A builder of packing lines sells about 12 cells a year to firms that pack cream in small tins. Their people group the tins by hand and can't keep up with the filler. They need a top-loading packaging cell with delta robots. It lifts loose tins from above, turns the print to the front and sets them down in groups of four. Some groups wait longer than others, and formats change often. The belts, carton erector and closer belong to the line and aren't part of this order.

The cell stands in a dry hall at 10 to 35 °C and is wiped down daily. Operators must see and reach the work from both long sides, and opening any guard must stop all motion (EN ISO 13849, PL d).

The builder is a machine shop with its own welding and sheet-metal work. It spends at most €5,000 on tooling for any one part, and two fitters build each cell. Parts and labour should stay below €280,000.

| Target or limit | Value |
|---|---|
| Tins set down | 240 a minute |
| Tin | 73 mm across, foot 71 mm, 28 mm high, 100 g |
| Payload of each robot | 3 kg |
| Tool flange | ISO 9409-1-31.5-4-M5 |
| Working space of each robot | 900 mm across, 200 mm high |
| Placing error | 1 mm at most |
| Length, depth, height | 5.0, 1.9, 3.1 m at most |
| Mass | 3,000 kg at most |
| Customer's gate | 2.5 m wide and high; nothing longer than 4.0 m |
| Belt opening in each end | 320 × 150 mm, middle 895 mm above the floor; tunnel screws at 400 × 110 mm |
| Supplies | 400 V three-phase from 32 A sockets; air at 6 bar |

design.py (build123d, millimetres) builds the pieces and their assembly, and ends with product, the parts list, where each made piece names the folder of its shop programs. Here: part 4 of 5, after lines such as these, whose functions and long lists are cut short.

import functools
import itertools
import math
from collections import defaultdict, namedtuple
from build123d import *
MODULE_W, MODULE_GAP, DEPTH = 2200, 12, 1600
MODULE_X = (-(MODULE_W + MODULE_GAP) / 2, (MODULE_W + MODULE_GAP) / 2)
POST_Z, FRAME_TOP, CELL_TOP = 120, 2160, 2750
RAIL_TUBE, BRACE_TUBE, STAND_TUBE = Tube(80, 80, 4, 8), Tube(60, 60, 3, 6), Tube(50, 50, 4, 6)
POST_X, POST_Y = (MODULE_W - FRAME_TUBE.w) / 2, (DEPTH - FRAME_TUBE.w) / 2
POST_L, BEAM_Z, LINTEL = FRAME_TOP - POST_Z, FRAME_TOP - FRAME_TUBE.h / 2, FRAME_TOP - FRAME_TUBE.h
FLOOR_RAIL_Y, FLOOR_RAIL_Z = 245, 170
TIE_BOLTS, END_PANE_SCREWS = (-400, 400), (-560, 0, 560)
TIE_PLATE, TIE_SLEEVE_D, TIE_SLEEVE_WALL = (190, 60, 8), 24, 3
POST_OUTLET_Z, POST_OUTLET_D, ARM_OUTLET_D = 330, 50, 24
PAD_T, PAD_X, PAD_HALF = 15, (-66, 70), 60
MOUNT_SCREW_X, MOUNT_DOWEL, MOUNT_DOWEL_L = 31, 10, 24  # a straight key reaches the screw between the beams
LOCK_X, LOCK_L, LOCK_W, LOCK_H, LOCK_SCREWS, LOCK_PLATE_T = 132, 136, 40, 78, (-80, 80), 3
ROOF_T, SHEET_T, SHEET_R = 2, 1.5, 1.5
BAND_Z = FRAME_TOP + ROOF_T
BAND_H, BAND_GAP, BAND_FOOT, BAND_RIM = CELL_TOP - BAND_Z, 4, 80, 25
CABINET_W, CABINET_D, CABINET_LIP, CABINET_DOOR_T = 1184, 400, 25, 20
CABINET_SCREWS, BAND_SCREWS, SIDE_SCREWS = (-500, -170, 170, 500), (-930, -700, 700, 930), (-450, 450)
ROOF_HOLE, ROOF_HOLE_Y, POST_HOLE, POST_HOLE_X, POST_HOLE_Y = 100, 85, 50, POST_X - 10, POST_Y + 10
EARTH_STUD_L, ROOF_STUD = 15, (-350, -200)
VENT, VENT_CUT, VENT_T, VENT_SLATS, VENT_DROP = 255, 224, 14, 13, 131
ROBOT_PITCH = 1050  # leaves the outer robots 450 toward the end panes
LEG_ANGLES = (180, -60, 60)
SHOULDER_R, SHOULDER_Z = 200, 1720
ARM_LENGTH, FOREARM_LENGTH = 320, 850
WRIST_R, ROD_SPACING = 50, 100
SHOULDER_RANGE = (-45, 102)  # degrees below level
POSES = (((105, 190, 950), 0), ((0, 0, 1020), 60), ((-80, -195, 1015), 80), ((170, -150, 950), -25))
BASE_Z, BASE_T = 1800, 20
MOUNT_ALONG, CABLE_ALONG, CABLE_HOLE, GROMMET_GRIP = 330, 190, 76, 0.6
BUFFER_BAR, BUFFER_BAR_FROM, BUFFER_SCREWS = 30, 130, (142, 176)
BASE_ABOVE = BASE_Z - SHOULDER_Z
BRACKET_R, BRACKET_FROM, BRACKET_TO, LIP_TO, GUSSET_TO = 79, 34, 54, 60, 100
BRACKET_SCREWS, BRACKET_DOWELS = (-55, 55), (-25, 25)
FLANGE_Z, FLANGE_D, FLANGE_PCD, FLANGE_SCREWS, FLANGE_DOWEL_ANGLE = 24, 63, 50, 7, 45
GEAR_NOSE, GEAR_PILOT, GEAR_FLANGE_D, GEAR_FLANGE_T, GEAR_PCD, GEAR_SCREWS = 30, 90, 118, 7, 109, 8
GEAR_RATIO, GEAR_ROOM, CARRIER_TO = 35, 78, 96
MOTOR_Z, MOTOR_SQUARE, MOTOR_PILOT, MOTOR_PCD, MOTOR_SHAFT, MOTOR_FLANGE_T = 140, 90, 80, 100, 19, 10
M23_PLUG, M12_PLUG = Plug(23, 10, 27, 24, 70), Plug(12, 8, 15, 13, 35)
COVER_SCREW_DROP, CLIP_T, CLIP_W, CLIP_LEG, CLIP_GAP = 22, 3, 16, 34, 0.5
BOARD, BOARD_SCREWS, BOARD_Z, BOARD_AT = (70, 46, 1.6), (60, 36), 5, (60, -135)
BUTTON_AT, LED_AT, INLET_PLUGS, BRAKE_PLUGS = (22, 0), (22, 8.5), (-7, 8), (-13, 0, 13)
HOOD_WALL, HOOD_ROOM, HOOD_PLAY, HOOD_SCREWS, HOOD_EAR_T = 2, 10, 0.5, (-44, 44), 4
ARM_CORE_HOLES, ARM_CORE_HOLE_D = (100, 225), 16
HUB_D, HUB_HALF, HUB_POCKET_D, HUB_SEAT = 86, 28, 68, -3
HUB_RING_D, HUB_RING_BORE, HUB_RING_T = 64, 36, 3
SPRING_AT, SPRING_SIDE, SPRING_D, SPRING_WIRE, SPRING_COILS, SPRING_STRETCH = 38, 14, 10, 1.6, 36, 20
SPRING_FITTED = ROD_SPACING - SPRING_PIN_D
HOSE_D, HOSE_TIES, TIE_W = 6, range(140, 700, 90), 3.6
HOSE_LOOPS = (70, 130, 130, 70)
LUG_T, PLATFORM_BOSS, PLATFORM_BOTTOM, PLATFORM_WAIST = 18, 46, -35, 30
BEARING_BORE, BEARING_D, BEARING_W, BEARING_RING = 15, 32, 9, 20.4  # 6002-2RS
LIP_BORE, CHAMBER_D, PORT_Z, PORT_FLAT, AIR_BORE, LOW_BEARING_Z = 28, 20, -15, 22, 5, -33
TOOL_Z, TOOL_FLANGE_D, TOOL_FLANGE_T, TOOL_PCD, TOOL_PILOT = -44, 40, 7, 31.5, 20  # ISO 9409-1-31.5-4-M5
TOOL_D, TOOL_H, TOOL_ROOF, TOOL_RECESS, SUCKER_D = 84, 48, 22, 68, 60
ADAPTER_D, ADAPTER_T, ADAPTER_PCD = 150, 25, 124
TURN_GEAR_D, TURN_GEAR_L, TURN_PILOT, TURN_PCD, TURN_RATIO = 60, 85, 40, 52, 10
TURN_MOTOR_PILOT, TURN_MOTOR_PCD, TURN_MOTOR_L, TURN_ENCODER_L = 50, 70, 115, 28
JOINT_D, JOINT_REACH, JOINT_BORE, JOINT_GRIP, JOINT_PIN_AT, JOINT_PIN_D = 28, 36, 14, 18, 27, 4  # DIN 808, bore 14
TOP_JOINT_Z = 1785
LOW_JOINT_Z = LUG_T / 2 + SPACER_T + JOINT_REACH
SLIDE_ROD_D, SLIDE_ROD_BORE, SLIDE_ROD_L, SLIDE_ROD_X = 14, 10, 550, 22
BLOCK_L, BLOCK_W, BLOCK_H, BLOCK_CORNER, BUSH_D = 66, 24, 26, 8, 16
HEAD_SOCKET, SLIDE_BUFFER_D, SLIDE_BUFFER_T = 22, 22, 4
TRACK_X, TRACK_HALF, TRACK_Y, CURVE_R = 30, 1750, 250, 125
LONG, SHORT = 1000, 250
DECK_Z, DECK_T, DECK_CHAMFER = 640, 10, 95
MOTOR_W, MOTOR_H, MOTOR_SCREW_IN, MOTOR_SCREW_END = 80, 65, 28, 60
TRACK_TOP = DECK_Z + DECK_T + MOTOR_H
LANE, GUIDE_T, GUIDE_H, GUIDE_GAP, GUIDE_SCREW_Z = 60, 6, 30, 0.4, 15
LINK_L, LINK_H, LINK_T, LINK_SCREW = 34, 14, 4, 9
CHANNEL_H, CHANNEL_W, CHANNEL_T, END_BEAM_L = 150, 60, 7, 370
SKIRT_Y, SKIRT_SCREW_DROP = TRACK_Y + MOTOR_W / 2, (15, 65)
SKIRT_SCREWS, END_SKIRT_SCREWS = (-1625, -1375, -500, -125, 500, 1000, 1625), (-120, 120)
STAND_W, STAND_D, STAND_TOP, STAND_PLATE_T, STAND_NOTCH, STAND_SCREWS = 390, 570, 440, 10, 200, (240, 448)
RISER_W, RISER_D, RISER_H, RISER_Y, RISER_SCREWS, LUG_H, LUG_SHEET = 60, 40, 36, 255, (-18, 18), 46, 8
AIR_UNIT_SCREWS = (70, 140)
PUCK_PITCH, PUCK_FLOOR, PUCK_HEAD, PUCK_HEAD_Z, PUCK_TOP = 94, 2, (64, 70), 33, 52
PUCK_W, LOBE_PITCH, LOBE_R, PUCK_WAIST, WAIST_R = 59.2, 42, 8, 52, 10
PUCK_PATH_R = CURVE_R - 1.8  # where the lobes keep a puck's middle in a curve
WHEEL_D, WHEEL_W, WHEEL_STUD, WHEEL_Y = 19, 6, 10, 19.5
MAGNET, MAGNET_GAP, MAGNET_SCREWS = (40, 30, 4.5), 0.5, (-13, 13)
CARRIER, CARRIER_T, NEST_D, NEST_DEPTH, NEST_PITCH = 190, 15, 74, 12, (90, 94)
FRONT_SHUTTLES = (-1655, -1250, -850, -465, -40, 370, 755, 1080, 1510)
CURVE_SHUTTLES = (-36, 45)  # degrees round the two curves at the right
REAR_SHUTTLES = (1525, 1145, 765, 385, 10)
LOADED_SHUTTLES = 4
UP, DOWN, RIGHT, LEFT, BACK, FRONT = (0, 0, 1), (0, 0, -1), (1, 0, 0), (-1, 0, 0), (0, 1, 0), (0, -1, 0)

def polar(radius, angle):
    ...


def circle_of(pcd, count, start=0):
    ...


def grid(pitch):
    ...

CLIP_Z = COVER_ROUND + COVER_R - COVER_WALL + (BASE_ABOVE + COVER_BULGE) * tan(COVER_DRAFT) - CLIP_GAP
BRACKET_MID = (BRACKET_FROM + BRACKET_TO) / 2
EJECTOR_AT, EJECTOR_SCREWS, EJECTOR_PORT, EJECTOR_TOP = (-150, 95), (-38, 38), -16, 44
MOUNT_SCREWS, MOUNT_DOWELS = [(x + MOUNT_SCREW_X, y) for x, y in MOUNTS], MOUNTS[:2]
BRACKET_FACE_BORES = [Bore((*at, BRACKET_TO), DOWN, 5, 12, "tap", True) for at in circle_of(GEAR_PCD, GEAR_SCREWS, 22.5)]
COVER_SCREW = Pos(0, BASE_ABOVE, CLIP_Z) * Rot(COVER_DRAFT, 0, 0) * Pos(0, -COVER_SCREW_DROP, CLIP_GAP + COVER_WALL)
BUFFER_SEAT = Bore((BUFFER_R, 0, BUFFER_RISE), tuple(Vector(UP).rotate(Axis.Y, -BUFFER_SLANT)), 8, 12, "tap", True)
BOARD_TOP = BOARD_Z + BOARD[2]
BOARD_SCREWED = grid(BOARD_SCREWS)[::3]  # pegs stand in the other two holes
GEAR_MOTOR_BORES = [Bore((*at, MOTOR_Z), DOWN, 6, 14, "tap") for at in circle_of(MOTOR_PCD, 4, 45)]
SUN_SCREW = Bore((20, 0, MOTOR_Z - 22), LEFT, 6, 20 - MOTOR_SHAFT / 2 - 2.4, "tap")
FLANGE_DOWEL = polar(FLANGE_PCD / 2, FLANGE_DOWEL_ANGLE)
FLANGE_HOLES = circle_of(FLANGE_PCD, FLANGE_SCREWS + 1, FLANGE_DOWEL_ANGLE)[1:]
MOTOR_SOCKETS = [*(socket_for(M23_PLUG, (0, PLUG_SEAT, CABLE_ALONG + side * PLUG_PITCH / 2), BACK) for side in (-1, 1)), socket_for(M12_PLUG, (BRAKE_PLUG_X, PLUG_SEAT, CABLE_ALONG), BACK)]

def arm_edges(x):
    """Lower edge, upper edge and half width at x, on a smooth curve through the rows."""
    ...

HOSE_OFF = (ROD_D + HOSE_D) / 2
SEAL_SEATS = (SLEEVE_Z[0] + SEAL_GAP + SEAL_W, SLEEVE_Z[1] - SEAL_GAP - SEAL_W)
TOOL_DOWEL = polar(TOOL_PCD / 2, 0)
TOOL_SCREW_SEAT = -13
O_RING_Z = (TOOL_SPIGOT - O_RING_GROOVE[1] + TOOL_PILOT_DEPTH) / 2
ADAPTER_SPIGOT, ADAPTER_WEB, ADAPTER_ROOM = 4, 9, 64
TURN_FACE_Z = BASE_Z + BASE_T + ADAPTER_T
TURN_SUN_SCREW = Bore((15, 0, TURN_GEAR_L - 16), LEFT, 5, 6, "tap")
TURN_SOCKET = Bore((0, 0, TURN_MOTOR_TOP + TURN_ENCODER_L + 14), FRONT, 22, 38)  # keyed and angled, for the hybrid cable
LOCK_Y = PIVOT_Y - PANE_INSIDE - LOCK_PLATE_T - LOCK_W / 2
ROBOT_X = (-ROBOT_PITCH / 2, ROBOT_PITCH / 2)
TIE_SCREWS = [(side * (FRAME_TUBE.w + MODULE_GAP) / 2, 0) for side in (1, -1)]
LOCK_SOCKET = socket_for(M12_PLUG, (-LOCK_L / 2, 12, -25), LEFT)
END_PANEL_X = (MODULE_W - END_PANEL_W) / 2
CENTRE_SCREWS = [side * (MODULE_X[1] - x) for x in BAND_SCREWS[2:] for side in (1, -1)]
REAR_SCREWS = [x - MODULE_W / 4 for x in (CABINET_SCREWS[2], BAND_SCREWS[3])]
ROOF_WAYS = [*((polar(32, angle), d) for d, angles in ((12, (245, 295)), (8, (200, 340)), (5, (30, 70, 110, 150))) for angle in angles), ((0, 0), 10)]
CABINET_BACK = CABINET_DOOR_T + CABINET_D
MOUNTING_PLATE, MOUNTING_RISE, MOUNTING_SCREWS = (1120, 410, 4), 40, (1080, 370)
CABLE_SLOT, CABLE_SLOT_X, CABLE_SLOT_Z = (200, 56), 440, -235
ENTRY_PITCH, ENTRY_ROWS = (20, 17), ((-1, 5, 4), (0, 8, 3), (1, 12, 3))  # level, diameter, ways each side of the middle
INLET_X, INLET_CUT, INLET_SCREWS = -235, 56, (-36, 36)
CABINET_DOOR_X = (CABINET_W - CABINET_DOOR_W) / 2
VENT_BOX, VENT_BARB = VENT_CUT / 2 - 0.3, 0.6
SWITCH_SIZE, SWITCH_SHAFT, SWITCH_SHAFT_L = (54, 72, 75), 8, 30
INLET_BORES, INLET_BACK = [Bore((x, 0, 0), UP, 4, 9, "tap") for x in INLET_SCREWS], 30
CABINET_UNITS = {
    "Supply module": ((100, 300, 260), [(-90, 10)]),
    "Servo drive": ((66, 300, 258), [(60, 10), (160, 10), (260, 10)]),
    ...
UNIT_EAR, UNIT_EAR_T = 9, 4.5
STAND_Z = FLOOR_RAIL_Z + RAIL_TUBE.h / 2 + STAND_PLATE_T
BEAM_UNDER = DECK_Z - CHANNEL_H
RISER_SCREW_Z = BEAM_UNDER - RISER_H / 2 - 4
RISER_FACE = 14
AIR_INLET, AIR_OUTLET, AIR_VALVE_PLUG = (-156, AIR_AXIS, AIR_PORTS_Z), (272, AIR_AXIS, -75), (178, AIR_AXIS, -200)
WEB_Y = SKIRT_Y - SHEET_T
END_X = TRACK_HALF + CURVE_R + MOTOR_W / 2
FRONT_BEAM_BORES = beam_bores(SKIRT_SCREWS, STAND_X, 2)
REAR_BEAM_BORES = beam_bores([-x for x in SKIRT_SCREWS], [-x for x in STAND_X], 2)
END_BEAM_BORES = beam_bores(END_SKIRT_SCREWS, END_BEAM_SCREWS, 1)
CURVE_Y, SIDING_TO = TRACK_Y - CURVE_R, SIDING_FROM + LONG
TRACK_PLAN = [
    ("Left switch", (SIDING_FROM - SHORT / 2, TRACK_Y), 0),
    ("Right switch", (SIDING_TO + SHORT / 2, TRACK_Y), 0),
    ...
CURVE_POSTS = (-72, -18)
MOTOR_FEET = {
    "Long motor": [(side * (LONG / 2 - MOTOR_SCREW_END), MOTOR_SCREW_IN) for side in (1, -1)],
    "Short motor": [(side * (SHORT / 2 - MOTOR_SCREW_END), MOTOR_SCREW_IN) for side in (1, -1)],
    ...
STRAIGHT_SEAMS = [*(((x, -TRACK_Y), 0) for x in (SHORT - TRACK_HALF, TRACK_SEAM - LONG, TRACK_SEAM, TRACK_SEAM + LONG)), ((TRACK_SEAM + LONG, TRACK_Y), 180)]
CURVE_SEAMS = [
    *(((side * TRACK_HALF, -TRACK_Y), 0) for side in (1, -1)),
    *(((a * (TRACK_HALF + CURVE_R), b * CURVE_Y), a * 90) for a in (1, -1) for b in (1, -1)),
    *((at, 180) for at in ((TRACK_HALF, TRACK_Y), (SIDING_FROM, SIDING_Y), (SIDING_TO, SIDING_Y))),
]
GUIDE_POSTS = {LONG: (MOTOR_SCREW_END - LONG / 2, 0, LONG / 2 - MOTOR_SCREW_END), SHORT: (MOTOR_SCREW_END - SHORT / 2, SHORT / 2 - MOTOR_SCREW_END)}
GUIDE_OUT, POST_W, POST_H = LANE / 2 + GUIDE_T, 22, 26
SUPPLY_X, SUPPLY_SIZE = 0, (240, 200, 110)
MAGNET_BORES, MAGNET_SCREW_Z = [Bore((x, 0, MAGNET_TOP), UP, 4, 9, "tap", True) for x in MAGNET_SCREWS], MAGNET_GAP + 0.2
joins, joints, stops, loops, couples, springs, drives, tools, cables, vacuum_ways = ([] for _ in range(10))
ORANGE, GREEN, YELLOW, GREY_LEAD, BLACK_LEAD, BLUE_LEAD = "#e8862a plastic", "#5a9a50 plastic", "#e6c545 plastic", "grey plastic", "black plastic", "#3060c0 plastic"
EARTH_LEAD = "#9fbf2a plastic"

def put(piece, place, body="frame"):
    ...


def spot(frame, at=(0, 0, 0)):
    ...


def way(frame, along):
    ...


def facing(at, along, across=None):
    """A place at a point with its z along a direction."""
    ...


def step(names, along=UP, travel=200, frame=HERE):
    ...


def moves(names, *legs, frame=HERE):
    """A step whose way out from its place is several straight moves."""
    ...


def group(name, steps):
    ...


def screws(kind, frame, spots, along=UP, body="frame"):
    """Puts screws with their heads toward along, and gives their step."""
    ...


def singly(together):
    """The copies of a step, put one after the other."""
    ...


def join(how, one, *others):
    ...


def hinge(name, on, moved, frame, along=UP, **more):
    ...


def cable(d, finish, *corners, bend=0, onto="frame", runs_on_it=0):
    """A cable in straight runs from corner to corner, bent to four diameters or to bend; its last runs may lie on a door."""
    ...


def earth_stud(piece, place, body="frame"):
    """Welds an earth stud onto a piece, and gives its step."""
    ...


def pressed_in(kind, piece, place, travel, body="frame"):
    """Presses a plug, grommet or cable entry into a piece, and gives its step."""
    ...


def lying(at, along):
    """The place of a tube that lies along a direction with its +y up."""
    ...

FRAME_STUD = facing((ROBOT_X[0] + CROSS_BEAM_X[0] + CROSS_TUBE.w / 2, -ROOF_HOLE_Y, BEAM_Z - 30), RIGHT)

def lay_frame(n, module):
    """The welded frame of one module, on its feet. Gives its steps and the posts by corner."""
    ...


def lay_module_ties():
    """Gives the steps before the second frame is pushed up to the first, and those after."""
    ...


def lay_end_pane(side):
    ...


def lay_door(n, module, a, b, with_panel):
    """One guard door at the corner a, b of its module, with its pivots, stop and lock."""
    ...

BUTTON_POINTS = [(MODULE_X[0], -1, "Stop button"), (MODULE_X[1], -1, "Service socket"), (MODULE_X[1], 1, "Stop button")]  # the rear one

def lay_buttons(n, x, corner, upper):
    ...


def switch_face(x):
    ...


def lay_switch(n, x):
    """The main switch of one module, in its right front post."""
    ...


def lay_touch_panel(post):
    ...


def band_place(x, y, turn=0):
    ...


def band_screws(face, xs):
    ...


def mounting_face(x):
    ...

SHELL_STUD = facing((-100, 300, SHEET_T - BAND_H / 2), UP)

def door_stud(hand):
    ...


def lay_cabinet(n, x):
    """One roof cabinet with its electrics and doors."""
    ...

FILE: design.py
def lay_roof():
    steps, buttons = [], [point[:2] for point in BUTTON_POINTS]
    for x in MODULE_X:
        for b in (-1, 1):
            place = Pos(x, 0, FRAME_TOP) * Rot(0, 0, 90 + 90 * b)
            sheet = put("Roof sheet", place)
            steps += [step(sheet, UP, 50), earth_stud(sheet, place * Pos(*ROOF_STUD, ROOF_T))]
            steps += [pressed_in("Roof entry", sheet, Pos(x + at, b * ROOF_HOLE_Y, BAND_Z), 20) for at in ROBOT_X]
            steps += [pressed_in("Roof grommet", sheet, Pos(x + a * POST_HOLE_X, b * POST_HOLE_Y, BAND_Z), 20) for a in (-1, 1) if a < 0 or b < 0 or (x, b) in buttons]
    for tie in (Pos(0, y, BAND_Z) for y in TIE_BOLTS):
        steps += [step(put("Tie plate", tie), UP, 30), screws("Screw M10x20", tie, [(*at, TIE_PLATE[2]) for at in TIE_SCREWS])]
    for n, x in enumerate(MODULE_X, 1):
        steps += lay_cabinet(n, x)
    panels = [("Centre panel", band_place(0, -DEPTH / 2), CENTRE_SCREWS)]
    for hand, x, kind in zip((-1, 1), MODULE_X, ("Left panel", "Right panel")):
        panels += [
            (kind, band_place(x + hand * END_PANEL_X, -DEPTH / 2), [hand * (at - END_PANEL_X) for at in BAND_SCREWS[2:]]),
            *(("Rear panel", band_place(x + side * MODULE_W / 4, DEPTH / 2, 180), REAR_SCREWS) for side in (1, -1)),
            ("Side panel", band_place(x + hand * MODULE_W / 2, 0, hand * 90), SIDE_SCREWS),
        ]
    for kind, face, xs in panels:
        steps += [step(put(kind, face), UP, BAND_H + 10), band_screws(face, xs)]
    return steps


def shoulder_angle(wrist):
    """The arm's angle below level that brings its forearms to a wrist point, given in the leg's frame."""
    out, up = wrist.X - SHOULDER_R, wrist.Z - SHOULDER_Z
    reach = (out**2 + wrist.Y**2 + up**2 + ARM_LENGTH**2 - FOREARM_LENGTH**2) / (2 * ARM_LENGTH)
    return math.degrees(math.atan2(-up, out) - math.acos(reach / math.hypot(out, up)))

def lay_shoulder(tag, leg, angle, plate):
    """Bracket, gearbox, motor, arm and cover of one leg. Gives the arm's frame and the steps."""
    drive = leg * Pos(SHOULDER_R, 0, SHOULDER_Z) * Rot(90, 0, 0)
    swung = drive * Rot(0, 0, -angle)
    arm, rotor = f"arm {tag}", f"rotor {tag}"
    bracket = put("Drive bracket", drive)
    dowels = [put("Dowel 6x24", drive * facing((x, BASE_ABOVE - 12, BRACKET_MID), BACK)) for x in BRACKET_DOWELS]
    gear = [put("Gear housing", drive), put("Gear bearing", drive), put("Gear seal", drive), put("Gear carrier", swung, arm), put("Gear sun", drive, rotor)]
    motor = [put("Motor stator", drive), put("Motor brake", drive), put("Motor encoder", drive), put("Motor rotor", drive, rotor)]
    lever = put("Upper arm", swung, arm)
    key = put("Dowel 6x16", swung * Pos(*FLANGE_DOWEL, FLANGE_Z - 10), arm)
    balls = [put("Ball stud", swung * facing((ARM_LENGTH, 0, side * ROD_SPACING / 2), (0, 0, side), RIGHT), arm) for side in (1, -1)]
    clip = put("Cover clip", drive * facing((0, BASE_ABOVE, CLIP_Z), LEFT, UP))
    grommet = put("Cable grommet", leg * Pos(SHOULDER_R, -CABLE_ALONG, BASE_Z + BASE_T))
    plugs = [put(f"M{socket.d} plug", drive * facing(socket.at, socket.along)) for socket in MOTOR_SOCKETS]
    core_plugs = [pressed_in("Core plug", lever, swung * facing((x, arm_edges(x)[0], 0), FRONT), 20, arm) for x in ARM_CORE_HOLES]
    on_plate = leg * Pos(0, 0, BASE_Z + BASE_T)
    join("press", bracket, *dowels)
    join("press", lever, key)
    join("press", plate, grommet)

    hinge(f"shoulder {tag}", "frame", arm, drive, DOWN, range=[round(limit - angle, 1) for limit in SHOULDER_RANGE])
    hinge(f"motor {tag}", "frame", rotor, drive * Pos(0, 0, MOTOR_Z), DOWN)
    couples.append({"follows": f"motor {tag}", "drive": f"shoulder {tag}", "ratio": GEAR_RATIO, "between": [gear[4], gear[3]], "unit": True})
    # 1.1 kW, 3.6 N m at 3000 rpm through 35:1 at 94 %; the gearbox limits the peak
    drives.append({"joint": f"shoulder {tag}", "by": [motor[0], motor[-1]], "rated": 118, "peak": 230, "speed": 514, "brake": True})

    return swung, [
        group(f"lever {tag}", [step(lever), step(key, UP, 20, drive), step(balls[0], UP, 20, drive), step(balls[1], DOWN, 20, drive), *core_plugs]),
        group(f"drive {tag}", [
            step(bracket),
            step(dowels, BACK, 20, drive),
            step(gear, UP, 90, drive),
            screws("Screw M5x16", drive, [(*bore.at[:2], BRACKET_TO + GEAR_FLANGE_T) for bore in BRACKET_FACE_BORES]),
            step(motor, UP, 50, drive),
            step(put("Set screw M6x8", drive * facing(Vector(SUN_SCREW.at) + Vector(8 - SUN_SCREW.depth, 0, 0), RIGHT), rotor), RIGHT, 40, drive),
            screws("Screw M6x20", drive, [(*bore.at[:2], MOTOR_Z + MOTOR_FLANGE_T) for bore in GEAR_MOTOR_BORES]),
            step(f"@lever {tag}", DOWN, 40, drive),
            step(put("Hub ring", swung * Pos(0, 0, HUB_SEAT - HUB_RING_T), arm), DOWN, 35, drive),
            screws("Screw M6x40", swung, [(*at, HUB_SEAT - HUB_RING_T) for at in FLANGE_HOLES], DOWN, arm),
        ]),
        step(put("Buffer block", on_plate), UP, 30),
        screws("Screw M8x45", on_plate, [(x, 0, BUFFER_BAR) for x in BUFFER_SCREWS]),
        step(put("Arm buffer", on_plate * facing(BUFFER_SEAT.at, -Vector(BUFFER_SEAT.along))), -Vector(BUFFER_SEAT.along), 20, on_plate),
        step(clip, DOWN, 40),
        screws("Screw M6x16", drive, [(0, BASE_ABOVE - CLIP_T, CLIP_Z - COVER_SCREW_DROP)], FRONT),
        step(f"@drive {tag}", DOWN, 250),
        screws("Screw M10x40", drive, [(x, BASE_ABOVE + BASE_T, BRACKET_MID) for x in BRACKET_SCREWS], BACK),
        step(plugs, UP, 80),
        step(grommet, UP, 40),
        moves(put("Drive cover", drive), (0, 0, GUSSET_TO - BRACKET_TO + 1), (0, -250, 0), frame=drive),
        screws("Button screw M5x10", drive * COVER_SCREW, [(0, 0, 0)]),
    ]  # fmt: skip


def lay_forearms(tag, leg, swung, wrist, platform, carries):
    """Two rods and their four springs. In the leg that carries, one rod is the platform's parent and one has the hose; the others close loops."""
    elbow, wrist = Vector(spot(swung, (ARM_LENGTH, 0, 0))), Vector(spot(leg, tuple(wrist)))
    across, down = Vector(way(leg, BACK)), (wrist - elbow).normalized()
    square = (across - down * across.dot(down)).normalized()
    normal, steps, frames = down.cross(square), [], []
    outward = normal * math.copysign(1, normal.dot(Vector(way(leg, RIGHT))))
    for side, letter in ((1, "a"), (-1, "b")):
        rod = f"rod {tag}{letter}"
        top = facing(elbow + across * side * ROD_SPACING / 2, down, square * side)
        low = top * Pos(0, 0, FOREARM_LENGTH) * Rot(180, 0, 0)
        tube = put("Forearm tube", top, rod)
        build = [step(tube)]
        for end in (top, low):
            socket = put("Rod socket", end, rod)
            cup = put("Ball cup", end * Rot(0, 90, 0), rod)
            pin = put("Spring pin", end * Pos(0, 0, SPRING_AT) * Rot(90, 0, 0), rod)
            join("glue", tube, socket)
            join("press", socket, cup, pin)
            build += [step(socket, DOWN, 40, end), step(cup, LEFT, 25, end), step(pin, BACK, 40, end)]
        if carries and side == -1:
            ties = [put("Hose tie", top * Pos(0, 0, along), rod) for along in HOSE_TIES]
            join("tie", tube, *ties)
            build.append({"put": ties, "in_place": "tied"})
        ball = {"type": "ball", "axis": list(across)}
        joints.append({"name": f"elbow {tag}{letter}", "on": f"arm {tag}", "moves": rod, "at": spot(top), **ball})
        if carries and side == 1:
            joints.append({"name": f"wrist {tag}{letter}", "on": rod, "moves": platform, "at": spot(low), **ball})
        else:
            loops.append({"between": [rod, platform], "at": spot(low), **ball})
        steps += [group(rod, build), moves(f"@{rod}", tuple(square * side * 10), tuple(outward * 120))]
        frames.append((rod, top))
    for along in (SPRING_AT, FOREARM_LENGTH - SPRING_AT):
        for side in (1, -1):
            start, end = (frame.position + down * along + normal * side * SPRING_SIDE for _, frame in frames)
            slack = across * (ROD_SPACING - SPRING_FITTED) / 2
            spring = put("Rod spring", facing(start - slack, -across), frames[0][0])
            springs.append({"copy": spring, "from": [frames[0][0], list(start - slack)], "to": [frames[1][0], list(end + slack)]})
            steps.append(step(spring, tuple(normal * side), 30))
    return frames[1], steps


def lay_fourth_axis(n, axis, spindle, platform):
    """Motor, gearbox, telescope and both universal joints. Gives the steps on the base and that of the last pin, at the spindle."""
    face = axis * Pos(0, 0, TURN_FACE_Z)
    top = Vector(spot(axis, (0, 0, TOP_JOINT_Z)))
    low = Vector(spot(spindle, (0, 0, LOW_JOINT_Z)))
    up, length = (top - low).normalized(), (top - low).length
    pins = Vector(way(spindle, RIGHT))  # both outer forks lie alike, so the tool turns evenly
    cross = up.cross(pins).normalized()
    turn = Rot(0, 0, math.degrees(math.atan2(pins.Y, pins.X)))
    upper, lower = facing(top, up, cross), facing(low, up, cross)
    shaft, rotor, outer, inner, tool = (f"{name} {n}" for name in ("turn shaft", "turn rotor", "outer telescope", "inner telescope", "tool"))

    adapter = put("Gear adapter", face)
    gear = [put("Turn gear housing", face), put("Turn gear shaft", face * turn, shaft), put("Turn gear sun", face, rotor)]
    motor = [put("Turn motor stator", face), put("Turn motor encoder", face), put("Turn motor rotor", face, rotor)]
    forks = [(Pos(top) * turn, shaft), (upper * Rot(180, 0, 0), outer), (lower, inner), (Pos(low) * turn * Rot(180, 0, 0), tool)]
    fork = [put("Joint fork", place, body) for place, body in forks]
    crosses = [put("Joint cross", facing(at, pins.cross(cross), pins), f"{name} cross {n}") for at, name in ((top, "top"), (low, "low"))]
    pin = {k: put("Dowel 4x28", forks[k][0] * facing((-JOINT_D / 2, 0, JOINT_PIN_AT), RIGHT), forks[k][1]) for k in (0, 1, 3)}
    for k, name in pin.items():
        join("press", fork[k], name)

    rods_top, rod_foot = -JOINT_REACH - BLOCK_H + HEAD_SOCKET, JOINT_REACH - JOINT_GRIP
    guide_z, slider_z = rods_top - SLIDE_ROD_L, rod_foot + SLIDE_ROD_L - BLOCK_H
    head = put("Telescope head", upper * Pos(0, 0, -JOINT_REACH), outer)
    pair = [put("Telescope tube", upper * Pos(x, 0, guide_z), outer) for x in (-SLIDE_ROD_X, SLIDE_ROD_X)]
    guide, guide_bush = (put(piece, upper * Pos(0, 0, guide_z), outer) for piece in ("Telescope guide", "Slide bush"))
    middle = put("Telescope tube", lower * Pos(0, 0, rod_foot), inner)
    slider = put("Telescope slider", lower * Pos(0, 0, slider_z), inner)
    bushes = [put("Slide bush", lower * Pos(x, 0, slider_z), inner) for x in (-SLIDE_ROD_X, SLIDE_ROD_X)]
    buffers = [[put("Slide buffer", upper * Pos(x, 0, z), outer) for x in (-SLIDE_ROD_X, SLIDE_ROD_X)] for z in (-JOINT_REACH - BLOCK_H - SLIDE_BUFFER_T, guide_z + BLOCK_H)]
    for piece, rings in zip((head, guide), buffers):
        join("glue", piece, *pair, *rings)
    join("glue", middle, slider, fork[2])
    join("press", guide, guide_bush)
    join("press", slider, *bushes)

    # No telescope of this closed length follows three arms to the ends of their ranges together. In every mode, jogging too, the safety
    # controller keeps the platform in its working cylinder (D1100, z 845 to 1095: 642 to 1048 between the joints); the buffers lie just beyond.
    # For the two outer robots it cuts the cylinder off 450 from the axis, toward the end panes
    shortest, longest = slider_z + 2 * BLOCK_H + JOINT_REACH + SLIDE_BUFFER_T, slider_z - guide_z - BLOCK_H - SLIDE_BUFFER_T
    hinge(f"turn {n}", "frame", shaft, face)
    hinge(f"turn motor {n}", "frame", rotor, face * Pos(0, 0, TURN_GEAR_L))
    hinge(f"top joint {n}a", shaft, f"top cross {n}", facing(top, pins), range=[-45, 45])
    hinge(f"top joint {n}b", f"top cross {n}", outer, facing(top, cross), range=[-45, 45])
    stroke = [round(shortest - length, 2), round(longest - length, 2)]
    joints.append({"name": f"telescope {n}", "type": "slide", "on": outer, "moves": inner, "at": spot(upper, (0, 0, guide_z)), "axis": list(-up), "range": stroke})
    stops.extend({"joint": f"telescope {n}", "at": at, "between": [slider, rings[0]]} for at, rings in zip(stroke, buffers))
    hinge(f"low joint {n}", inner, f"low cross {n}", facing(low, cross), range=[-45, 45])
    hinge(f"spindle {n}", platform, tool, spindle * Pos(0, 0, -BEARING_W))
    loops.extend({"between": [f"low cross {n}", tool], "at": list(low + pins * side * (JOINT_D / 2 - 3)), "axis": list(pins)} for side in (1, -1))
    couples.append({"follows": f"turn motor {n}", "drive": f"turn {n}", "ratio": TURN_RATIO, "between": [gear[2], gear[1]], "unit": True})
    # 400 W, 1.27 N m at 3000 rpm through 10:1 at 95 %; the peak is held to what the telescope bears
    drives.append({"joint": f"turn {n}", "by": [motor[0], motor[2]], "rated": 12, "peak": 16, "speed": 1800, "brake": False})

    on_base = [
        group(f"telescope {n}", [
            step(head),
            step(pair, DOWN, 30, upper),
            step(buffers[0], DOWN, SLIDE_ROD_L, upper),
            group(f"slider {n}", [step(slider), step(bushes, UP, 30, upper), step(middle, DOWN, 40, upper)]),
            step(f"@slider {n}", DOWN, SLIDE_ROD_L, upper),
            group(f"guide {n}", [step(guide), step(guide_bush, UP, 30, upper), step(buffers[1], UP, 10, upper)]),
            step(f"@guide {n}", DOWN, 300, upper),
            step([fork[2], crosses[1], fork[3]], DOWN, 30, upper),
        ]),
        group(f"turn drive {n}", [
            step(adapter),
            step(gear, UP, 50),
            screws("Screw M5x16", face, [(*at, -ADAPTER_WEB) for at in circle_of(TURN_PCD, 4, 45)], DOWN),
            step([fork[0], crosses[0], fork[1]], DOWN, 30),
            step(pin[0], tuple(pins), 100),
            step(motor, UP, 40),
            step(put("Set screw M5x6", face * facing(TURN_SUN_SCREW.at, RIGHT), rotor), RIGHT, 30),
            screws("Screw M5x16", face, [(*at, TURN_GEAR_L + 7) for at in circle_of(TURN_MOTOR_PCD, 4, 45)]),
        ]),
        step(f"@turn drive {n}", UP, 60),
        screws("Screw M6x40", face, [(*at, 0) for at in circle_of(ADAPTER_PCD, 3)]),
        step(f"@telescope {n}", DOWN, 60, upper),
        step(pin[1], RIGHT, 35, upper),
    ]  # fmt: skip
    return on_base, step(pin[3], tuple(pins), 35)


def lay_platform(n, centre, spindle, platform):
    """Platform with its balls, bearings, spindle and tool. Gives their steps."""
    tool, top = f"tool {n}", LUG_T / 2
    plate = put("Platform", centre, platform)
    steps = [step(plate)]
    for angle in LEG_ANGLES:
        for side in (1, -1):
            place = centre * Rot(0, 0, angle) * facing((WRIST_R, side * ROD_SPACING / 2, 0), (0, side, 0), RIGHT)
            steps.append(step(put("Ball stud", place, platform), UP, 16, place))
    steps.append(step(put("Hose fitting", centre * facing((-PORT_FLAT, 0, PORT_Z), LEFT, BACK), platform), LEFT, 50))
    shaft = put("Tool spindle", spindle, tool)
    sleeve = put("Bearing sleeve", centre, platform)
    join("glue", plate, sleeve)
    seals = [pressed_in("Spindle seal", sleeve, centre * facing((0, 0, z), along), 10, platform) for z, along in zip(SEAL_SEATS, (DOWN, UP))]
    for z, after in ((LOW_BEARING_Z, [group(f"sleeve {n}", [step(sleeve), *seals]), step(f"@sleeve {n}", UP, 45)]), (top - BEARING_W, [])):
        rings = [put("Bearing outer ring", centre * Pos(0, 0, z), platform), put("Bearing inner ring", centre * Pos(0, 0, z), tool)]
        join("press", plate, rings[0])
        join("press", shaft, rings[1])
        steps += [step(rings, UP, 45), *after]
    flange = spindle * Pos(0, 0, TOOL_Z)
    key = put("Dowel 5x12", flange * Pos(*TOOL_DOWEL, -6), tool)
    body, insert = put("Tool body", flange, tool), put("Threaded insert", flange * facing((0, 0, -TOOL_ROOF), DOWN), tool)
    join("press", shaft, key)
    join("press", body, insert)
    tools.append({"on": shaft, "at": spot(flange, (0, 0, -TOOL_H)), "payload_kg": 3})
    vacuum_ways.append({"of": "air", "bar": 0.8, "in": spot(flange, (0, 0, -TOOL_ROOF - 4)), "out": spot(centre, (-PORT_FLAT - 4, 0, PORT_Z)), "bore": 2.5})
    return steps + [
        step(shaft, DOWN, 80),
        step(put("Bearing spacer", centre * Pos(0, 0, top), tool), UP, 30),
        step(key, DOWN, 20),
        group(f"tool body {n}", [step(body), step(insert, DOWN, 40), step(put("Tool O-ring", flange * Pos(0, 0, O_RING_Z), tool), UP, 10)]),
        step(f"@tool body {n}", DOWN, 20),
        screws("Screw M5x20", flange, [(*at, TOOL_SCREW_SEAT) for at in circle_of(TOOL_PCD, 4, 45)], DOWN, tool),
        step(put("Suction cup", flange * Pos(0, 0, -TOOL_ROOF), tool), DOWN, 50),
    ]


EJECTOR, HOOD = Pos(*EJECTOR_AT, BASE_Z + BASE_T), Rot(0, 0, LEG_ANGLES[2]) * Pos(*BOARD_AT, BASE_Z + BASE_T)


def vacuum_hose(n, axis, swung, rod, top, centre):
    """From the ejector in a free loop to the first elbow, down that rod, and in a second loop to the platform."""
    points = [
        ("frame", axis * EJECTOR, (EJECTOR_PORT, 0, EJECTOR_TOP), UP),
        ("frame", axis * EJECTOR, (-50, 0, EJECTOR_TOP + HOSE_LOOPS[n - 1]), LEFT),
        (f"arm {n}.1", swung, (ARM_LENGTH + 30, 75, ROD_SPACING / 2 + 25), (0.6, -0.8, 0)),
        *((rod, top, (HOSE_OFF, 0, along), UP) for along in (110, FOREARM_LENGTH / 2, FOREARM_LENGTH - 150)),
        (rod, top, (HOSE_OFF + 8, 0, FOREARM_LENGTH - 100), (0.2, 0, 0.98)),
        (f"platform {n}", centre, (-WRIST_R - 52, 64, PORT_Z), (0, -0.8, -0.6)),
        (f"platform {n}", centre, (-WRIST_R - 12, 0, PORT_Z - 3), RIGHT),
        (f"platform {n}", centre, (-PORT_FLAT - 12, 0, PORT_Z), RIGHT),
    ]
    cables.append({"d": HOSE_D, "finish": YELLOW, "through": [[body, spot(frame, at), way(frame, along)] for body, frame, at, along in points]})


def lay_robot(n, x, pose):
    """One delta robot, built aside as a group. Gives its steps."""
    axis, (offset, turn), platform = Pos(x, 0, 0), pose, f"platform {n}"
    centre = axis * Pos(*offset)
    spindle = centre * Rot(0, 0, turn)
    plate = put("Base plate", axis * Pos(0, 0, BASE_Z))
    shoulders, forearms, legs = [], [], []
    wrist_unit = group(platform, lay_platform(n, centre, spindle, platform))
    for k, azimuth in enumerate(LEG_ANGLES, 1):
        leg = axis * Rot(0, 0, azimuth)
        wrist = Vector(offset).rotate(Axis.Z, -azimuth) + Vector(WRIST_R, 0, 0)
        swung, steps = lay_shoulder(f"{n}.{k}", leg, shoulder_angle(wrist), plate)
        shoulders += steps
        rod, steps = lay_forearms(f"{n}.{k}", leg, swung, wrist, platform, k == 1)
        forearms += steps
        legs.append((swung, *rod))
    on_base, last_pin = lay_fourth_axis(n, axis, spindle, platform)
    ejector, hood = axis * EJECTOR, axis * HOOD
    vacuum_hose(n, axis, *legs[0], centre)
    dowels = [put("Dowel 10x24", axis * Pos(*at, BASE_Z + BASE_T - MOUNT_DOWEL_L / 2)) for at in MOUNT_DOWELS]
    join("press", plate, *dowels)
    return [
        step(plate),
        step(dowels, UP, 20),
        *on_base,
        *shoulders,
        step(put("Ejector", ejector), UP, 50),
        screws("Screw M4x16", ejector, [(x, 0, 6) for x in EJECTOR_SCREWS]),
        group(f"brake release {n}", [
            step(put("Board hood", hood)),
            step(put("Brake board", hood * Pos(0, 0, BOARD_Z)), DOWN, 30),
            step([put("Board screw", hood * facing((*at, BOARD_Z), DOWN)) for at in BOARD_SCREWED], DOWN, 20),
        ]),
        step(f"@brake release {n}", UP, 50),
        screws("Screw M4x16", hood, [(x, 0, HOOD_EAR_T) for x in HOOD_SCREWS]),
        wrist_unit,
        step(f"@{platform}", DOWN, 40),
        last_pin,
        *forearms,
    ]  # fmt: skip


TRACK = Pos(TRACK_X, 0, 0)
TRACK_SUPPLY = TRACK * facing((SUPPLY_X, 0, DECK_Z), DOWN, RIGHT)
AIR_UNIT = Pos(MODULE_X[1] + ROBOT_X[1], -STAND_D / 2, STAND_TOP - STAND_TUBE.h / 2)


def lay_stand(n, x, serves):
    """One welded stand with its risers, bolted to the floor rails."""
    at = Pos(x, 0, 0)
    half = STAND_TUBE.w / 2
    across, along, levels = STAND_W / 2 - half, STAND_D / 2 - half, (STAND_Z + half, STAND_TOP - half)
    plate = put("Stand plate", at * Pos(0, 0, STAND_Z - STAND_PLATE_T))
    bars = [{b: put("Service bar" if serves and z == levels[1] and b < 0 else "Stand bar", at * lying((0, b * along, z), RIGHT)) for b in (-1, 1)} for z in levels]
    ties = [[put("Stand tie", at * lying((a * across, 0, z), BACK)) for a in (-1, 1)] for z in levels]
    uprights = {(a, b): put("Stand upright", at * Pos(a * across, b * along, sum(levels) / 2)) for a in (-1, 1) for b in (-1, 1)}
    sides = {b: at * Rot(0, 0, 90 + 90 * b) * Pos(0, -RISER_Y, 0) for b in (-1, 1)}
    lugs = {b: put("Riser lug", side * facing((0, -RISER_FACE, STAND_TOP), FRONT, RIGHT)) for b, side in sides.items()}
    join("weld", plate, *ties[0])
    for level, pair in zip(bars, ties):
        for tie in pair:
            join("weld", tie, *level.values())
    for (_, b), upright_tube in uprights.items():
        join("weld", upright_tube, bars[0][b], bars[1][b])
    for b, lug in lugs.items():
        join("weld", lug, bars[1][b])
    steps = [
        group(f"stand {n}", [step(plate), *(step(layer, UP, 60) for layer in (ties[0], bars[0].values(), uprights.values(), bars[1].values(), ties[1], lugs.values()))]),
        step(f"@stand {n}", UP, 50),
        *singly(screws("Screw M10x20", at, [(*spot_at, STAND_Z) for spot_at in grid(STAND_SCREWS)]) | {"travel": 100}),
    ]
    for side in sides.values():
        steps += [step(put("Riser block", side * Pos(0, 0, BEAM_UNDER)), UP, 50), screws("Screw M8x20", side, [(x, -RISER_FACE - LUG_SHEET, RISER_SCREW_Z) for x in RISER_SCREWS], FRONT)]
    return steps


def motor_place(at, turn):
    return TRACK * Pos(*at, TRACK_TOP) * Rot(0, 0, turn)


def lay_track():
    """Beams, decks, motors, guides and skirts. Gives their steps and each motor's copy."""
    steps, motors = [], []
    beams = [("Front track beam", 0, WEB_Y, FRONT_BEAM_BORES), ("Rear track beam", 180, WEB_Y, REAR_BEAM_BORES), *(("End beam", turn, END_X - SHEET_T, END_BEAM_BORES) for turn in (90, 270))]
    beams = [(kind, TRACK * Rot(0, 0, turn) * Pos(0, -out, DECK_Z), bores) for kind, turn, out, bores in beams]
    for kind, place, bores in beams[:2]:
        steps += [step(put(kind, place), UP, 60), screws("Screw M10x20", place, [(*bore.at[:2], CHANNEL_T - CHANNEL_H) for bore in bores if bore.along == UP])]
    ears = [(0, end * (SUPPLY_SIZE[1] / 2 + UNIT_EAR), UNIT_EAR_T) for end in (1, -1)]
    left, right = (put(kind, TRACK * Pos(0, 0, DECK_Z)) for kind in ("Left deck", "Right deck"))
    steps += [step(left, UP, 60), group("right deck", [step(right), step(put("Track supply", TRACK_SUPPLY), DOWN, 60), screws("Screw M5x12", TRACK_SUPPLY, ears)]), step("@right deck", UP, 140)]
    steps += [step(put(kind, place), FRONT, 80, place) for kind, place, _ in beams[2:]]
    steps += [screws("Screw M10x16", place, [(*bore.at[:2], -CHANNEL_T) for bore in bores if bore.along == DOWN], DOWN) for _, place, bores in beams]

    for k, (kind, at, turn) in enumerate(TRACK_PLAN, 1):
        place = motor_place(at, turn)
        motors.append(put(kind, place))
        build, middle = [step(motors[-1])], (LANE + GUIDE_T) / 2
        if kind in ("Long motor", "Short motor"):
            size, length = ("Long", LONG) if kind == "Long motor" else ("Short", SHORT)
            inside = [put(f"{size} {part}", place) for part in ("stator", "winding", "driver")]
            build = [step([motors[-1], *inside]), step([put(f"{size} guide", place * Pos(0, side * middle, 0)) for side in (1, -1)], UP, 40)]
            build += [screws("Button screw M4x8", place, [(x, side * MOTOR_W / 2, GUIDE_SCREW_Z) for x in GUIDE_POSTS[length]], (0, side, 0)) for side in (1, -1)]
        elif kind == "Curve motor":
            build.append(step([put("Outer guide", place), put("Inner guide", place)], UP, 40))
            build += [screws("Button screw M4x8", place * Rot(0, 0, angle), [(CURVE_R + side * MOTOR_W / 2, 0, GUIDE_SCREW_Z)], (side, 0, 0)) for angle in CURVE_POSTS for side in (1, -1)]
        steps += [group(f"track motor {k}", build), step(f"@track motor {k}", UP, 80)] if len(build) > 1 else [step(motors[-1], UP, 80)]
        steps += singly(screws("Screw M6x20", place, [(*foot, -MOTOR_H - DECK_T) for foot in MOTOR_FEET[kind]], DOWN) | {"travel": 45})

    for seams, sides in ((STRAIGHT_SEAMS, (-1, 1)), (CURVE_SEAMS, (-1,))):
        for link in (motor_place(at, turn) * facing((0, side * GUIDE_OUT, GUIDE_SCREW_Z), (0, side, 0), RIGHT) for at, turn in seams for side in sides):
            fixing = screws("Button screw M4x8", link, [(x, 0, LINK_T) for x in (-LINK_SCREW, LINK_SCREW)])["put"]
            steps += [moves(name, way(link, (0, 0, 13)), (0, 0, 2 * GUIDE_H)) for name in (put("Guide link", link), *fixing)]

    for y, along in ((-WEB_Y, FRONT), (SKIRT_Y, BACK)):
        steps.append(step([put(kind, TRACK * facing((0, y, DECK_Z), FRONT, RIGHT)) for kind in ("Short skirt", "Long skirt")], along, 40))
        steps.append(screws("Button screw M5x8", TRACK, [(x, along[1] * SKIRT_Y, DECK_Z - drop) for x in SKIRT_SCREWS for drop in SKIRT_SCREW_DROP], along))
    for end in (TRACK * Pos(0, 0, DECK_Z) * Rot(0, 0, turn) for turn in (0, 180)):
        steps += [step(put("End skirt", end), RIGHT, 100, end), screws("Button screw M5x8", end, [(END_X, y, -drop) for y in END_SKIRT_SCREWS for drop in SKIRT_SCREW_DROP], RIGHT)]
    return steps, motors


def lay_shuttle(n, middle, swivel, motor):
    """One shuttle; swivel is the angle of each puck to the carrier, on a curve."""
    body, build, bed = f"shuttle {n}", [], middle * Pos(0, 0, PUCK_TOP)
    carrier = put("Carrier", bed, body)
    for side in (1, -1):
        place = middle * Pos(side * PUCK_PITCH / 2, 0, 0) * Rot(0, 0, side * swivel)
        puck, magnets = put("Puck", place, body), put("Magnet array", place, body)
        wheels = [put("Shuttle wheel", place * facing((0, b * WHEEL_Y, WHEEL_D / 2), (0, b, 0)), body) for b in (1, -1)]
        insert = put("Puck insert", place * Pos(0, 0, PUCK_TOP), body)
        fixing = screws("Flat screw M4x12", place, [(x, 0, MAGNET_SCREW_Z) for x in MAGNET_SCREWS], DOWN, body)
        build += [
            group(f"puck {n}{'ab'[side < 0]}", [step(puck), step(insert, UP, 20), step(magnets, DOWN, 10), fixing, *(step(wheel, (0, b, 0), 25, place) for wheel, b in zip(wheels, (1, -1)))]),
            step(f"@puck {n}{'ab'[side < 0]}", DOWN, 20),
            step(put("Pivot screw", place * Pos(0, 0, PUCK_TOP), body), UP, 25),
        ]
    steps = [group(body, [step(carrier), *build]), step(f"@{body}", UP, 45)]
    if n <= LOADED_SHUTTLES:
        tins = [put("Cream tin", bed * Pos(*at, CARRIER_T - NEST_DEPTH), body) for at in grid(NEST_PITCH)]
        join("rests", carrier, *tins)
        steps.append(step(tins, UP, 20))
    thrust = {"rated": 60, "peak": 140, "speed": 4000}
    if swivel:
        thrust = {"rated": 60 * CURVE_R / 1000, "peak": 140 * CURVE_R / 1000, "speed": 450}
    drives.append({"joint": body, "by": [motor, magnets], **thrust, "brake": False})
    return steps


def lay_shuttles(motors):
    steps, n = [], 0
    swivel = math.degrees(math.asin(PUCK_PITCH / 2 / PUCK_PATH_R))
    half = swivel + math.degrees(math.atan(LOBE_PITCH / 2 / (PUCK_PATH_R - PUCK_W / 2 + LOBE_R)))  # from the carrier's middle to the last lobe

    def nearest(place):
        return min(zip(motors, TRACK_PLAN), key=lambda pair: (motor_place(*pair[1][1:]).position - place.position).length)[0]

    for side, row in ((-1, FRONT_SHUTTLES), (0, CURVE_SHUTTLES), (1, REAR_SHUTTLES)):
        for at in row:
            n += 1
            name = f"shuttle {n}"
            if side:
                place, end = motor_place((at, side * TRACK_Y), 90 + 90 * side), TRACK_HALF - (PUCK_PITCH + LOBE_PITCH) / 2
                joints.append({"name": name, "type": "slide", "on": "frame", "moves": name, "at": spot(place, (0, 0, GUIDE_SCREW_Z)), "axis": way(place, RIGHT), "range": [side * at - end, side * at + end], "lifts_off": True})
                steps += lay_shuttle(n, place, 0, nearest(place))
            else:
                centre, start = motor_place((TRACK_HALF, math.copysign(CURVE_Y, at)), 0), -90 * (at < 0)
                hinge(name, "frame", name, centre * Pos(0, 0, GUIDE_SCREW_Z), range=[math.ceil(start + half - at), math.floor(start + 90 - half - at)], lifts_off=True)
                steps += lay_shuttle(n, centre * Rot(0, 0, at) * Pos(polar(PUCK_PATH_R, swivel)[0], 0, 0) * Rot(0, 0, 90), swivel, nearest(centre))
    return steps


ROBOTS = [module + x for module in MODULE_X for x in ROBOT_X]


def lay_cell():
    """The whole cell, in its order of assembly."""
    order, doors = [], []
    for n, (x, ties) in enumerate(zip(MODULE_X, lay_module_ties()), 1):
        module = Pos(x, 0, 0)
        steps, post = lay_frame(n, module)
        order += steps + ties
        for k, (a, b) in enumerate(post, 4 * n - 3):
            doors += lay_door(k, module, a, b, (x, a, b) == (MODULE_X[1], -1, -1))
    for n, (x, pose) in enumerate(zip(ROBOTS, POSES), 1):
        order += [group(f"robot {n}", lay_robot(n, x, pose)), step(f"@robot {n}", DOWN, 300)]
        order += singly(screws("Screw M16x35", Pos(x, 0, BASE_Z + BASE_T + PAD_T), [(*at, 0) for at in MOUNT_SCREWS]) | {"travel": FRAME_TOP - BASE_Z + 50})
    order += lay_roof()
    for n, x in enumerate(ROBOTS, 1):
        order += lay_stand(n, x, x == ROBOTS[-1])
    steps, motors = lay_track()
    order += steps + lay_shuttles(motors)
    order += [step(put("Air service unit", AIR_UNIT), FRONT, 100), screws("Screw M6x12", AIR_UNIT, [(x, -8, 0) for x in AIR_UNIT_SCREWS], FRONT)]
    for n, point in enumerate(BUTTON_POINTS, 1):
        order += lay_buttons(n, *point)
    for n, x in enumerate(MODULE_X, 1):
        order += lay_switch(n, x)
    return order + lay_touch_panel(post[-1, -1]) + doors + lay_end_pane(-1) + lay_end_pane(1)


def plug(x, name, copy=0, pin=0, deep=0):
    """Where a lead leaves a cabinet unit downward: at a plug of its front, or deep behind it."""
    (_, height, depth), spots = CABINET_UNITS[name]
    return Vector(spot(mounting_face(x), (spots[copy][0] + 21 * pin, spots[copy][1] - height / 2 + (0 if deep else 4), MOUNTING_PLATE[2] + depth + 7 - deep)))


def top_plug(x, name, copy=0, pin=0, deep=7):
    """Where a lead leaves the top of a cabinet unit, just behind its front."""
    (_, height, depth), spots = CABINET_UNITS[name]
    return Vector(spot(mounting_face(x), (spots[copy][0] + 21 * pin, spots[copy][1] + height / 2, MOUNTING_PLATE[2] + depth - deep)))


def stud_tip(place):
    return Vector(spot(place, (0, 0, EARTH_STUD_L)))


SLOT_Y, SLOT_Z = CABINET_BACK - DEPTH / 2, BAND_Z + BAND_H / 2 + CABLE_SLOT_Z
MAINS_D, SWITCH_LEAD_D, TRACK_LEAD_D = 14, 12, 12  # 5 x 4 mm2; 4 x 4 mm2; 2 x 4 mm2 with the network's pairs


def out_of_cabinet(x, start, side, lane, level):
    """From a plug down, over the cabinet's floor and out through a way of the left or the right entry; lanes count outward."""
    across, z = x + side * (CABLE_SLOT_X + ENTRY_PITCH[0] * lane), SLOT_Z + ENTRY_PITCH[1] * level
    return [start, (start.X, start.Y, z), (across, SLOT_Y - 70, z), (across, SLOT_Y + 70, z)]


def from_controller(x, name, pin, side, lane, level):
    """A signal lead from one of the upper units, down in front of the lower ones and out of the cabinet."""
    start = plug(x, name, pin=pin)
    front = Vector(start.X, start.Y - 100, start.Z - 36)
    return [start, start - (0, 0, 36), *out_of_cabinet(x, front, side, lane, level)]


def loop(d, finish, a, b, sag):
    """From one plug to another, below both or, with a negative sag, above them."""
    level = (min if sag > 0 else max)(a.Z, b.Z) - sag
    cable(d, finish, a, (a.X, a.Y, level), (b.X, b.Y, level), b)

def wire_cabinet(n, x):
    """Mains, DC bus, 24 V, network, stop circuit and earth inside one cabinet."""
    face = band_place(x, -DEPTH / 2)

    def to_door(d, finish, a, low, hand, lane, *on_door):
        """Over to the hinge side, and up it in a long free run that twists as the door opens."""
        near, z = hand * (CABINET_W / 2 - 40 - 18 * lane), face.position.Z + low
        hinge_side = [spot(face, at) for at in ((near, 60, low), (near, *on_door[0][1:]), *on_door)]
        cable(d, finish, a, (a.X, a.Y, z), *hinge_side, onto=f"{'left' if hand < 0 else 'right'} cabinet door {n}", runs_on_it=len(on_door))

    def between_rails(d, finish, upper, lower):
        middle = (upper.Z + lower.Z) / 2
        cable(d, finish, upper, (upper.X, upper.Y, middle + 10), (lower.X, lower.Y, middle - 10), lower)

    # 400 V: inlet, breaker, main switch in its post; from the switch to the contactors and, ahead of them, to the control breaker
    breaker, inlet = plug(x, "Terminal block", pin=1.5), Vector(spot(face, (INLET_X + 14, CABINET_BACK - INLET_BACK, CABLE_SLOT_Z)))
    cable(MAINS_D, BLACK_LEAD, inlet, inlet - (0, 60, 0), inlet + (0, -60, 100), breaker - (0, 0, 35), breaker)
    for unit, pin, lane, dx in (("Terminal block", -0.5, 2, -14), ("Mains contactor", 1.5, 3, 14)):
        leaving, end = out_of_cabinet(x, plug(x, unit, pin=pin), 1, lane, 1), Vector(spot(switch_face(x), (dx, SWITCH_SIZE[1] / 2, -30)))
        aside, top = (x + CABINET_W / 2 + 120, SLOT_Y + 90, leaving[-1][2]), (x + POST_HOLE_X + dx / 2, -POST_HOLE_Y, SLOT_Z)
        cable(SWITCH_LEAD_D, BLACK_LEAD, *leaving, aside, *over_roof(aside, top, SWITCH_LEAD_D), top, (*top[:2], LINTEL), end + (0, 0, 100), end)
    loop(8, BLACK_LEAD, plug(x, "Mains contactor", pin=-0.5), plug(x, "Control breaker", pin=0.5), 36)
    loop(8, BLACK_LEAD, plug(x, "Control breaker", pin=-0.5), plug(x, "Power supply", pin=-0.5, deep=50), 36)
    loop(MAINS_D, BLACK_LEAD, plug(x, "Mains contactor", pin=0.5), plug(x, "Supply module", pin=-1.5), 60)

    # 750 V DC
    loop(10, BLACK_LEAD, plug(x, "Supply module", pin=1.5), plug(x, "Braking resistor", pin=-0.5), 60)
    bus = [plug(x, "Supply module", pin=1, deep=170), *(plug(x, "Servo drive", k, pin, 170) for k in range(3) for pin in (-0.8, 0.8))]
    for a, b in zip(bus[::2], bus[1::2]):
        loop(10, BLACK_LEAD, a, b, 42)

    # 24 V, each branch behind its fuse
    between_rails(8, BLUE_LEAD, plug(x, "Fuse block", pin=-1), top_plug(x, "Power supply"))
    loop(6, BLUE_LEAD, top_plug(x, "Fuse block", pin=-1), top_plug(x, "Safety controller", pin=2), -26)
    loop(6, BLUE_LEAD, top_plug(x, "Fuse block", pin=-0.4), top_plug(x, "Controller", pin=1), -40)
    above = (-CABINET_DOOR_X - 80, 40)
    to_door(4, BLUE_LEAD, plug(x, "Fuse block", pin=1), -136, -1, 3, (*above, 130), (*above, VENT_BOX - VENT_DROP))

    # 24 V, network and both channels of safe torque off run on from drive to drive
    for d, finish, source, pin, units, deep in ((6, BLUE_LEAD, "Fuse block", 1, ["Supply module"], 7), (6, GREEN, "Controller", 2, ["Supply module"], 19), (5, GREY_LEAD, "Safety controller", 0, [], 31)):
        chain = [*((name, 0) for name in units), *(("Servo drive", k) for k in range(3))]
        sockets = [top_plug(x, source, pin=pin), *(top_plug(x, *unit, side, deep) for unit in chain for side in (-0.8, 0.8))]
        for a, b in zip(sockets[::2], sockets[1::2]):
            loop(d, finish, a, b, -26 - deep)
    loop(6, GREEN, top_plug(x, "Controller", pin=3), top_plug(x, "Safety controller", pin=-1.5), -26)
    between_rails(6, GREY_LEAD, plug(x, "Safety controller", pin=-2.5), top_plug(x, "Mains contactor"))

    # Earth: from the terminal block to the shell, both doors, both roof sheets and the frame
    shell, earth = stud_tip(face * SHELL_STUD), [plug(x, "Terminal block", pin=pin) for pin in (2.5, -2.5, 2, -2)]
    cable(5, EARTH_LEAD, earth[0], earth[0] - (0, 0, 120), shell + (0, 0, 40), shell)
    for hand, start in zip((-1, 1), earth[1:]):
        tip = stud_tip(door_stud(hand))
        to_door(5, EARTH_LEAD, start, -270, hand, 4, (tip.X, tip.Y + 30, tip.Z), tuple(tip))
    front, rear = (stud_tip(Pos(x, 0, BAND_Z) * Rot(0, 0, turn) * Pos(ROOF_STUD)) for turn in (0, 180))
    cable(5, EARTH_LEAD, *out_of_cabinet(x, earth[3], -1, 1, -1), (front.X, front.Y, SLOT_Z - ENTRY_PITCH[1]), front)
    loop(5, EARTH_LEAD, front, rear, -20)
    frame, (_, above, below) = stud_tip(Pos(x, 0, 0) * FRAME_STUD), through_roof(x + ROBOT_X[0], -1, 7, -1)
    cable(5, EARTH_LEAD, front, (front.X, front.Y, above[2]), above, (*below[:2], frame.Z), frame + (40, 0, 0), frame)


def through_roof(x, b, k, level):
    """Up to the way k of the front or the rear roof entry over the robot at x, and down through it."""
    (dx, dy), z = ROOF_WAYS[k][0], SLOT_Z + ENTRY_PITCH[1] * level
    return [(x + dx, b * ROOF_HOLE_Y + dy - 110, z), (x + dx, b * ROOF_HOLE_Y + dy, z), (x + dx, b * ROOF_HOLE_Y + dy, LINTEL - 25)]


def wire_robot(x, side):
    """From the cabinet at x through the roof and down to one robot and the two door locks beside it."""
    at, drive = x + side * ROBOT_PITCH / 2, 1 + side
    axis = Pos(at, 0, 0)
    for k, angle in enumerate(LEG_ANGLES):
        leg, b, first = axis * Rot(0, 0, angle) * Pos(SHOULDER_R, 0, SHOULDER_Z) * Rot(90, 0, 0), (1, -1, -1)[k], (0, 0, 1)[k]
        power, encoder, brake = (Vector(spot(leg * facing(socket.at, socket.along), (0, 0, size.length))) for socket, size in zip(MOTOR_SOCKETS, (M23_PLUG, M23_PLUG, M12_PLUG)))
        for d, finish, deep, end, entry_way, level in ((12, ORANGE, 0, power, first, 1), (8, GREEN, 60, encoder, first + 2, 0)):
            start = plug(x, "Servo drive", drive, k - 1, deep)
            cable(d, finish, *out_of_cabinet(x, start, side, -k, level), *through_roof(at, b, entry_way, level), end + (0, 0, 104 - 14 * level), end)
        start = Vector(spot(axis * HOOD, (BRAKE_PLUGS[k], BOARD[1] / 2, BOARD_TOP + 4)))
        out, high = start + Vector(way(HOOD, (0, 26, 0))), BASE_Z + BASE_T + 56 + 6 * k
        cable(5, GREY_LEAD, start, out, (out.X, out.Y, high), (brake.X, brake.Y, high), brake)

    socket, (*roof, below) = Vector(spot(axis * Pos(0, 0, TURN_FACE_Z), TURN_SOCKET.at)), through_roof(at, -1, 8, 1)
    cable(10, ORANGE, *out_of_cabinet(x, plug(x, "Servo drive", 1, side), side, 1, 1), *roof, (*below[:2], socket.Z), socket - (0, TURN_SOCKET.depth, 0))

    # The brake board: its 24 V and read-back at the safety controller, its release at the drive
    sources = from_controller(x, "Safety controller", side * 0.2, side, -3, -1), out_of_cabinet(x, plug(x, "Servo drive", drive, 0, 110), side, -4, -1)
    for source, plug_x, entry_way in zip(sources, INLET_PLUGS, (4, 5)):
        inlet = Vector(spot(axis * HOOD, (plug_x, -BOARD[1] / 2, BOARD_TOP + 4)))
        out = inlet + Vector(way(HOOD, (0, -26, 0)))
        cable(5, GREY_LEAD, *source, *through_roof(at, 1, entry_way, -1), out + (0, 0, 110), out, inlet)

    valve = Vector(spot(axis * EJECTOR, (0, -10, 22)))
    cable(5, GREY_LEAD, *from_controller(x, "Controller", side + 1, side, -2, -1), *through_roof(at, 1, 7, -1), valve + (0, -30, 90), valve + (0, -30, 0), valve)

    # Air: from the service unit under the floor rails, up the rear post and over the roof
    port, (_, above, below) = Vector(spot(axis * EJECTOR, (-EJECTOR_PORT, 0, EJECTOR_TOP))), through_roof(at, 1, 3, 0)
    lane = 2 * (x > 0) + (side > 0)
    outlet = Vector(spot(AIR_UNIT, Vector(AIR_OUTLET) + (0, 10 * lane - 15, 0)))
    up_post = down_rear_post(x, *((-10, -6) if side < 0 else (0, -12)))[::-1]
    cable(8, YELLOW, *under_the_rail(outlet, lane, up_post[0]), *up_post, *over_roof(up_post[-1], above, 8), above, below, port + (0, 0, 70), port)

    for b, lane in ((-1, -1), (1, 0)):
        end = Vector(spot(Pos(x + side * LOCK_X, b * LOCK_Y, LINTEL) * facing(LOCK_SOCKET.at, LOCK_SOCKET.along), (0, 0, M12_PLUG.length)))
        roof, inside = through_roof(at, b, 6, -1), b * (LOCK_Y - 90)
        beside = [(roof[2][0], inside, end.Z), (end.X - 26, inside, end.Z), end - (26, 0, 0), end]
        cable(5, GREY_LEAD, *from_controller(x, "Safety controller", side * (0.8 + b * 0.2), side, lane, -1), *roof, *beside)


def over_roof(a, b, d):
    """The ends of the run in which a cable lies on the roof between two points above it."""
    a, b = Vector(a), Vector(b)
    ahead = (b - a).normalized() * 140
    return [(end.X, end.Y, BAND_Z + d / 2 + 1) for end in (a + ahead, b - ahead)]


def down_rear_post(x, dx, dy):
    """From above the roof down the cable post of the module at x, and out at its foot; dx and dy are the place in the bundle."""
    top, foot = Vector(x - POST_HOLE_X + dx, POST_HOLE_Y + dy, SLOT_Z), Vector(x - POST_HOLE_X + dx - 10, POST_Y + dx, POST_OUTLET_Z + dy)
    return [top + (40, -110, 0), top, (top.X, top.Y, LINTEL), foot, foot + (200, 0, 0)]


def to_rear_post(x, leaving, d, dx, dy):
    """Carries a lead that leaves the left entry on, round the roof entries and down the cable post."""
    post, aside = down_rear_post(x, dx, dy), (x + ROBOT_X[0] - 200 + 2 * dx, -ROOF_HOLE_Y, BAND_Z + d / 2 + 1)
    return [*leaving, over_roof(leaving[-1], aside, d)[0], aside, over_roof(aside, post[0], d)[1], *post]


def under_the_rail(start, lane, end):
    """From the air service unit down, under the rear floor rail and along it to below a cable post's outlet."""
    y, z = FLOOR_RAIL_Y - 20 + 10 * lane, POST_Z - 5
    return [start, (start.X, start.Y, z), (start.X, y, z), (end.X, y, z), (end.X, end.Y, z)]


def down_button_post(x, corner, name, pin, lane, level, dx, dy):
    """From the cabinet at x over the roof and into the top of a button post."""
    leaving, top = from_controller(x, name, pin, corner, lane, level), (x + corner * POST_HOLE_X + dx, corner * POST_HOLE_Y + dy, SLOT_Z)
    aside = (x + corner * (CABINET_W / 2 + 120), SLOT_Y + 90 + dy, leaving[-1][2])
    return [*leaving, aside, *over_roof(aside, top, 8), top, (*top[:2], LINTEL)]
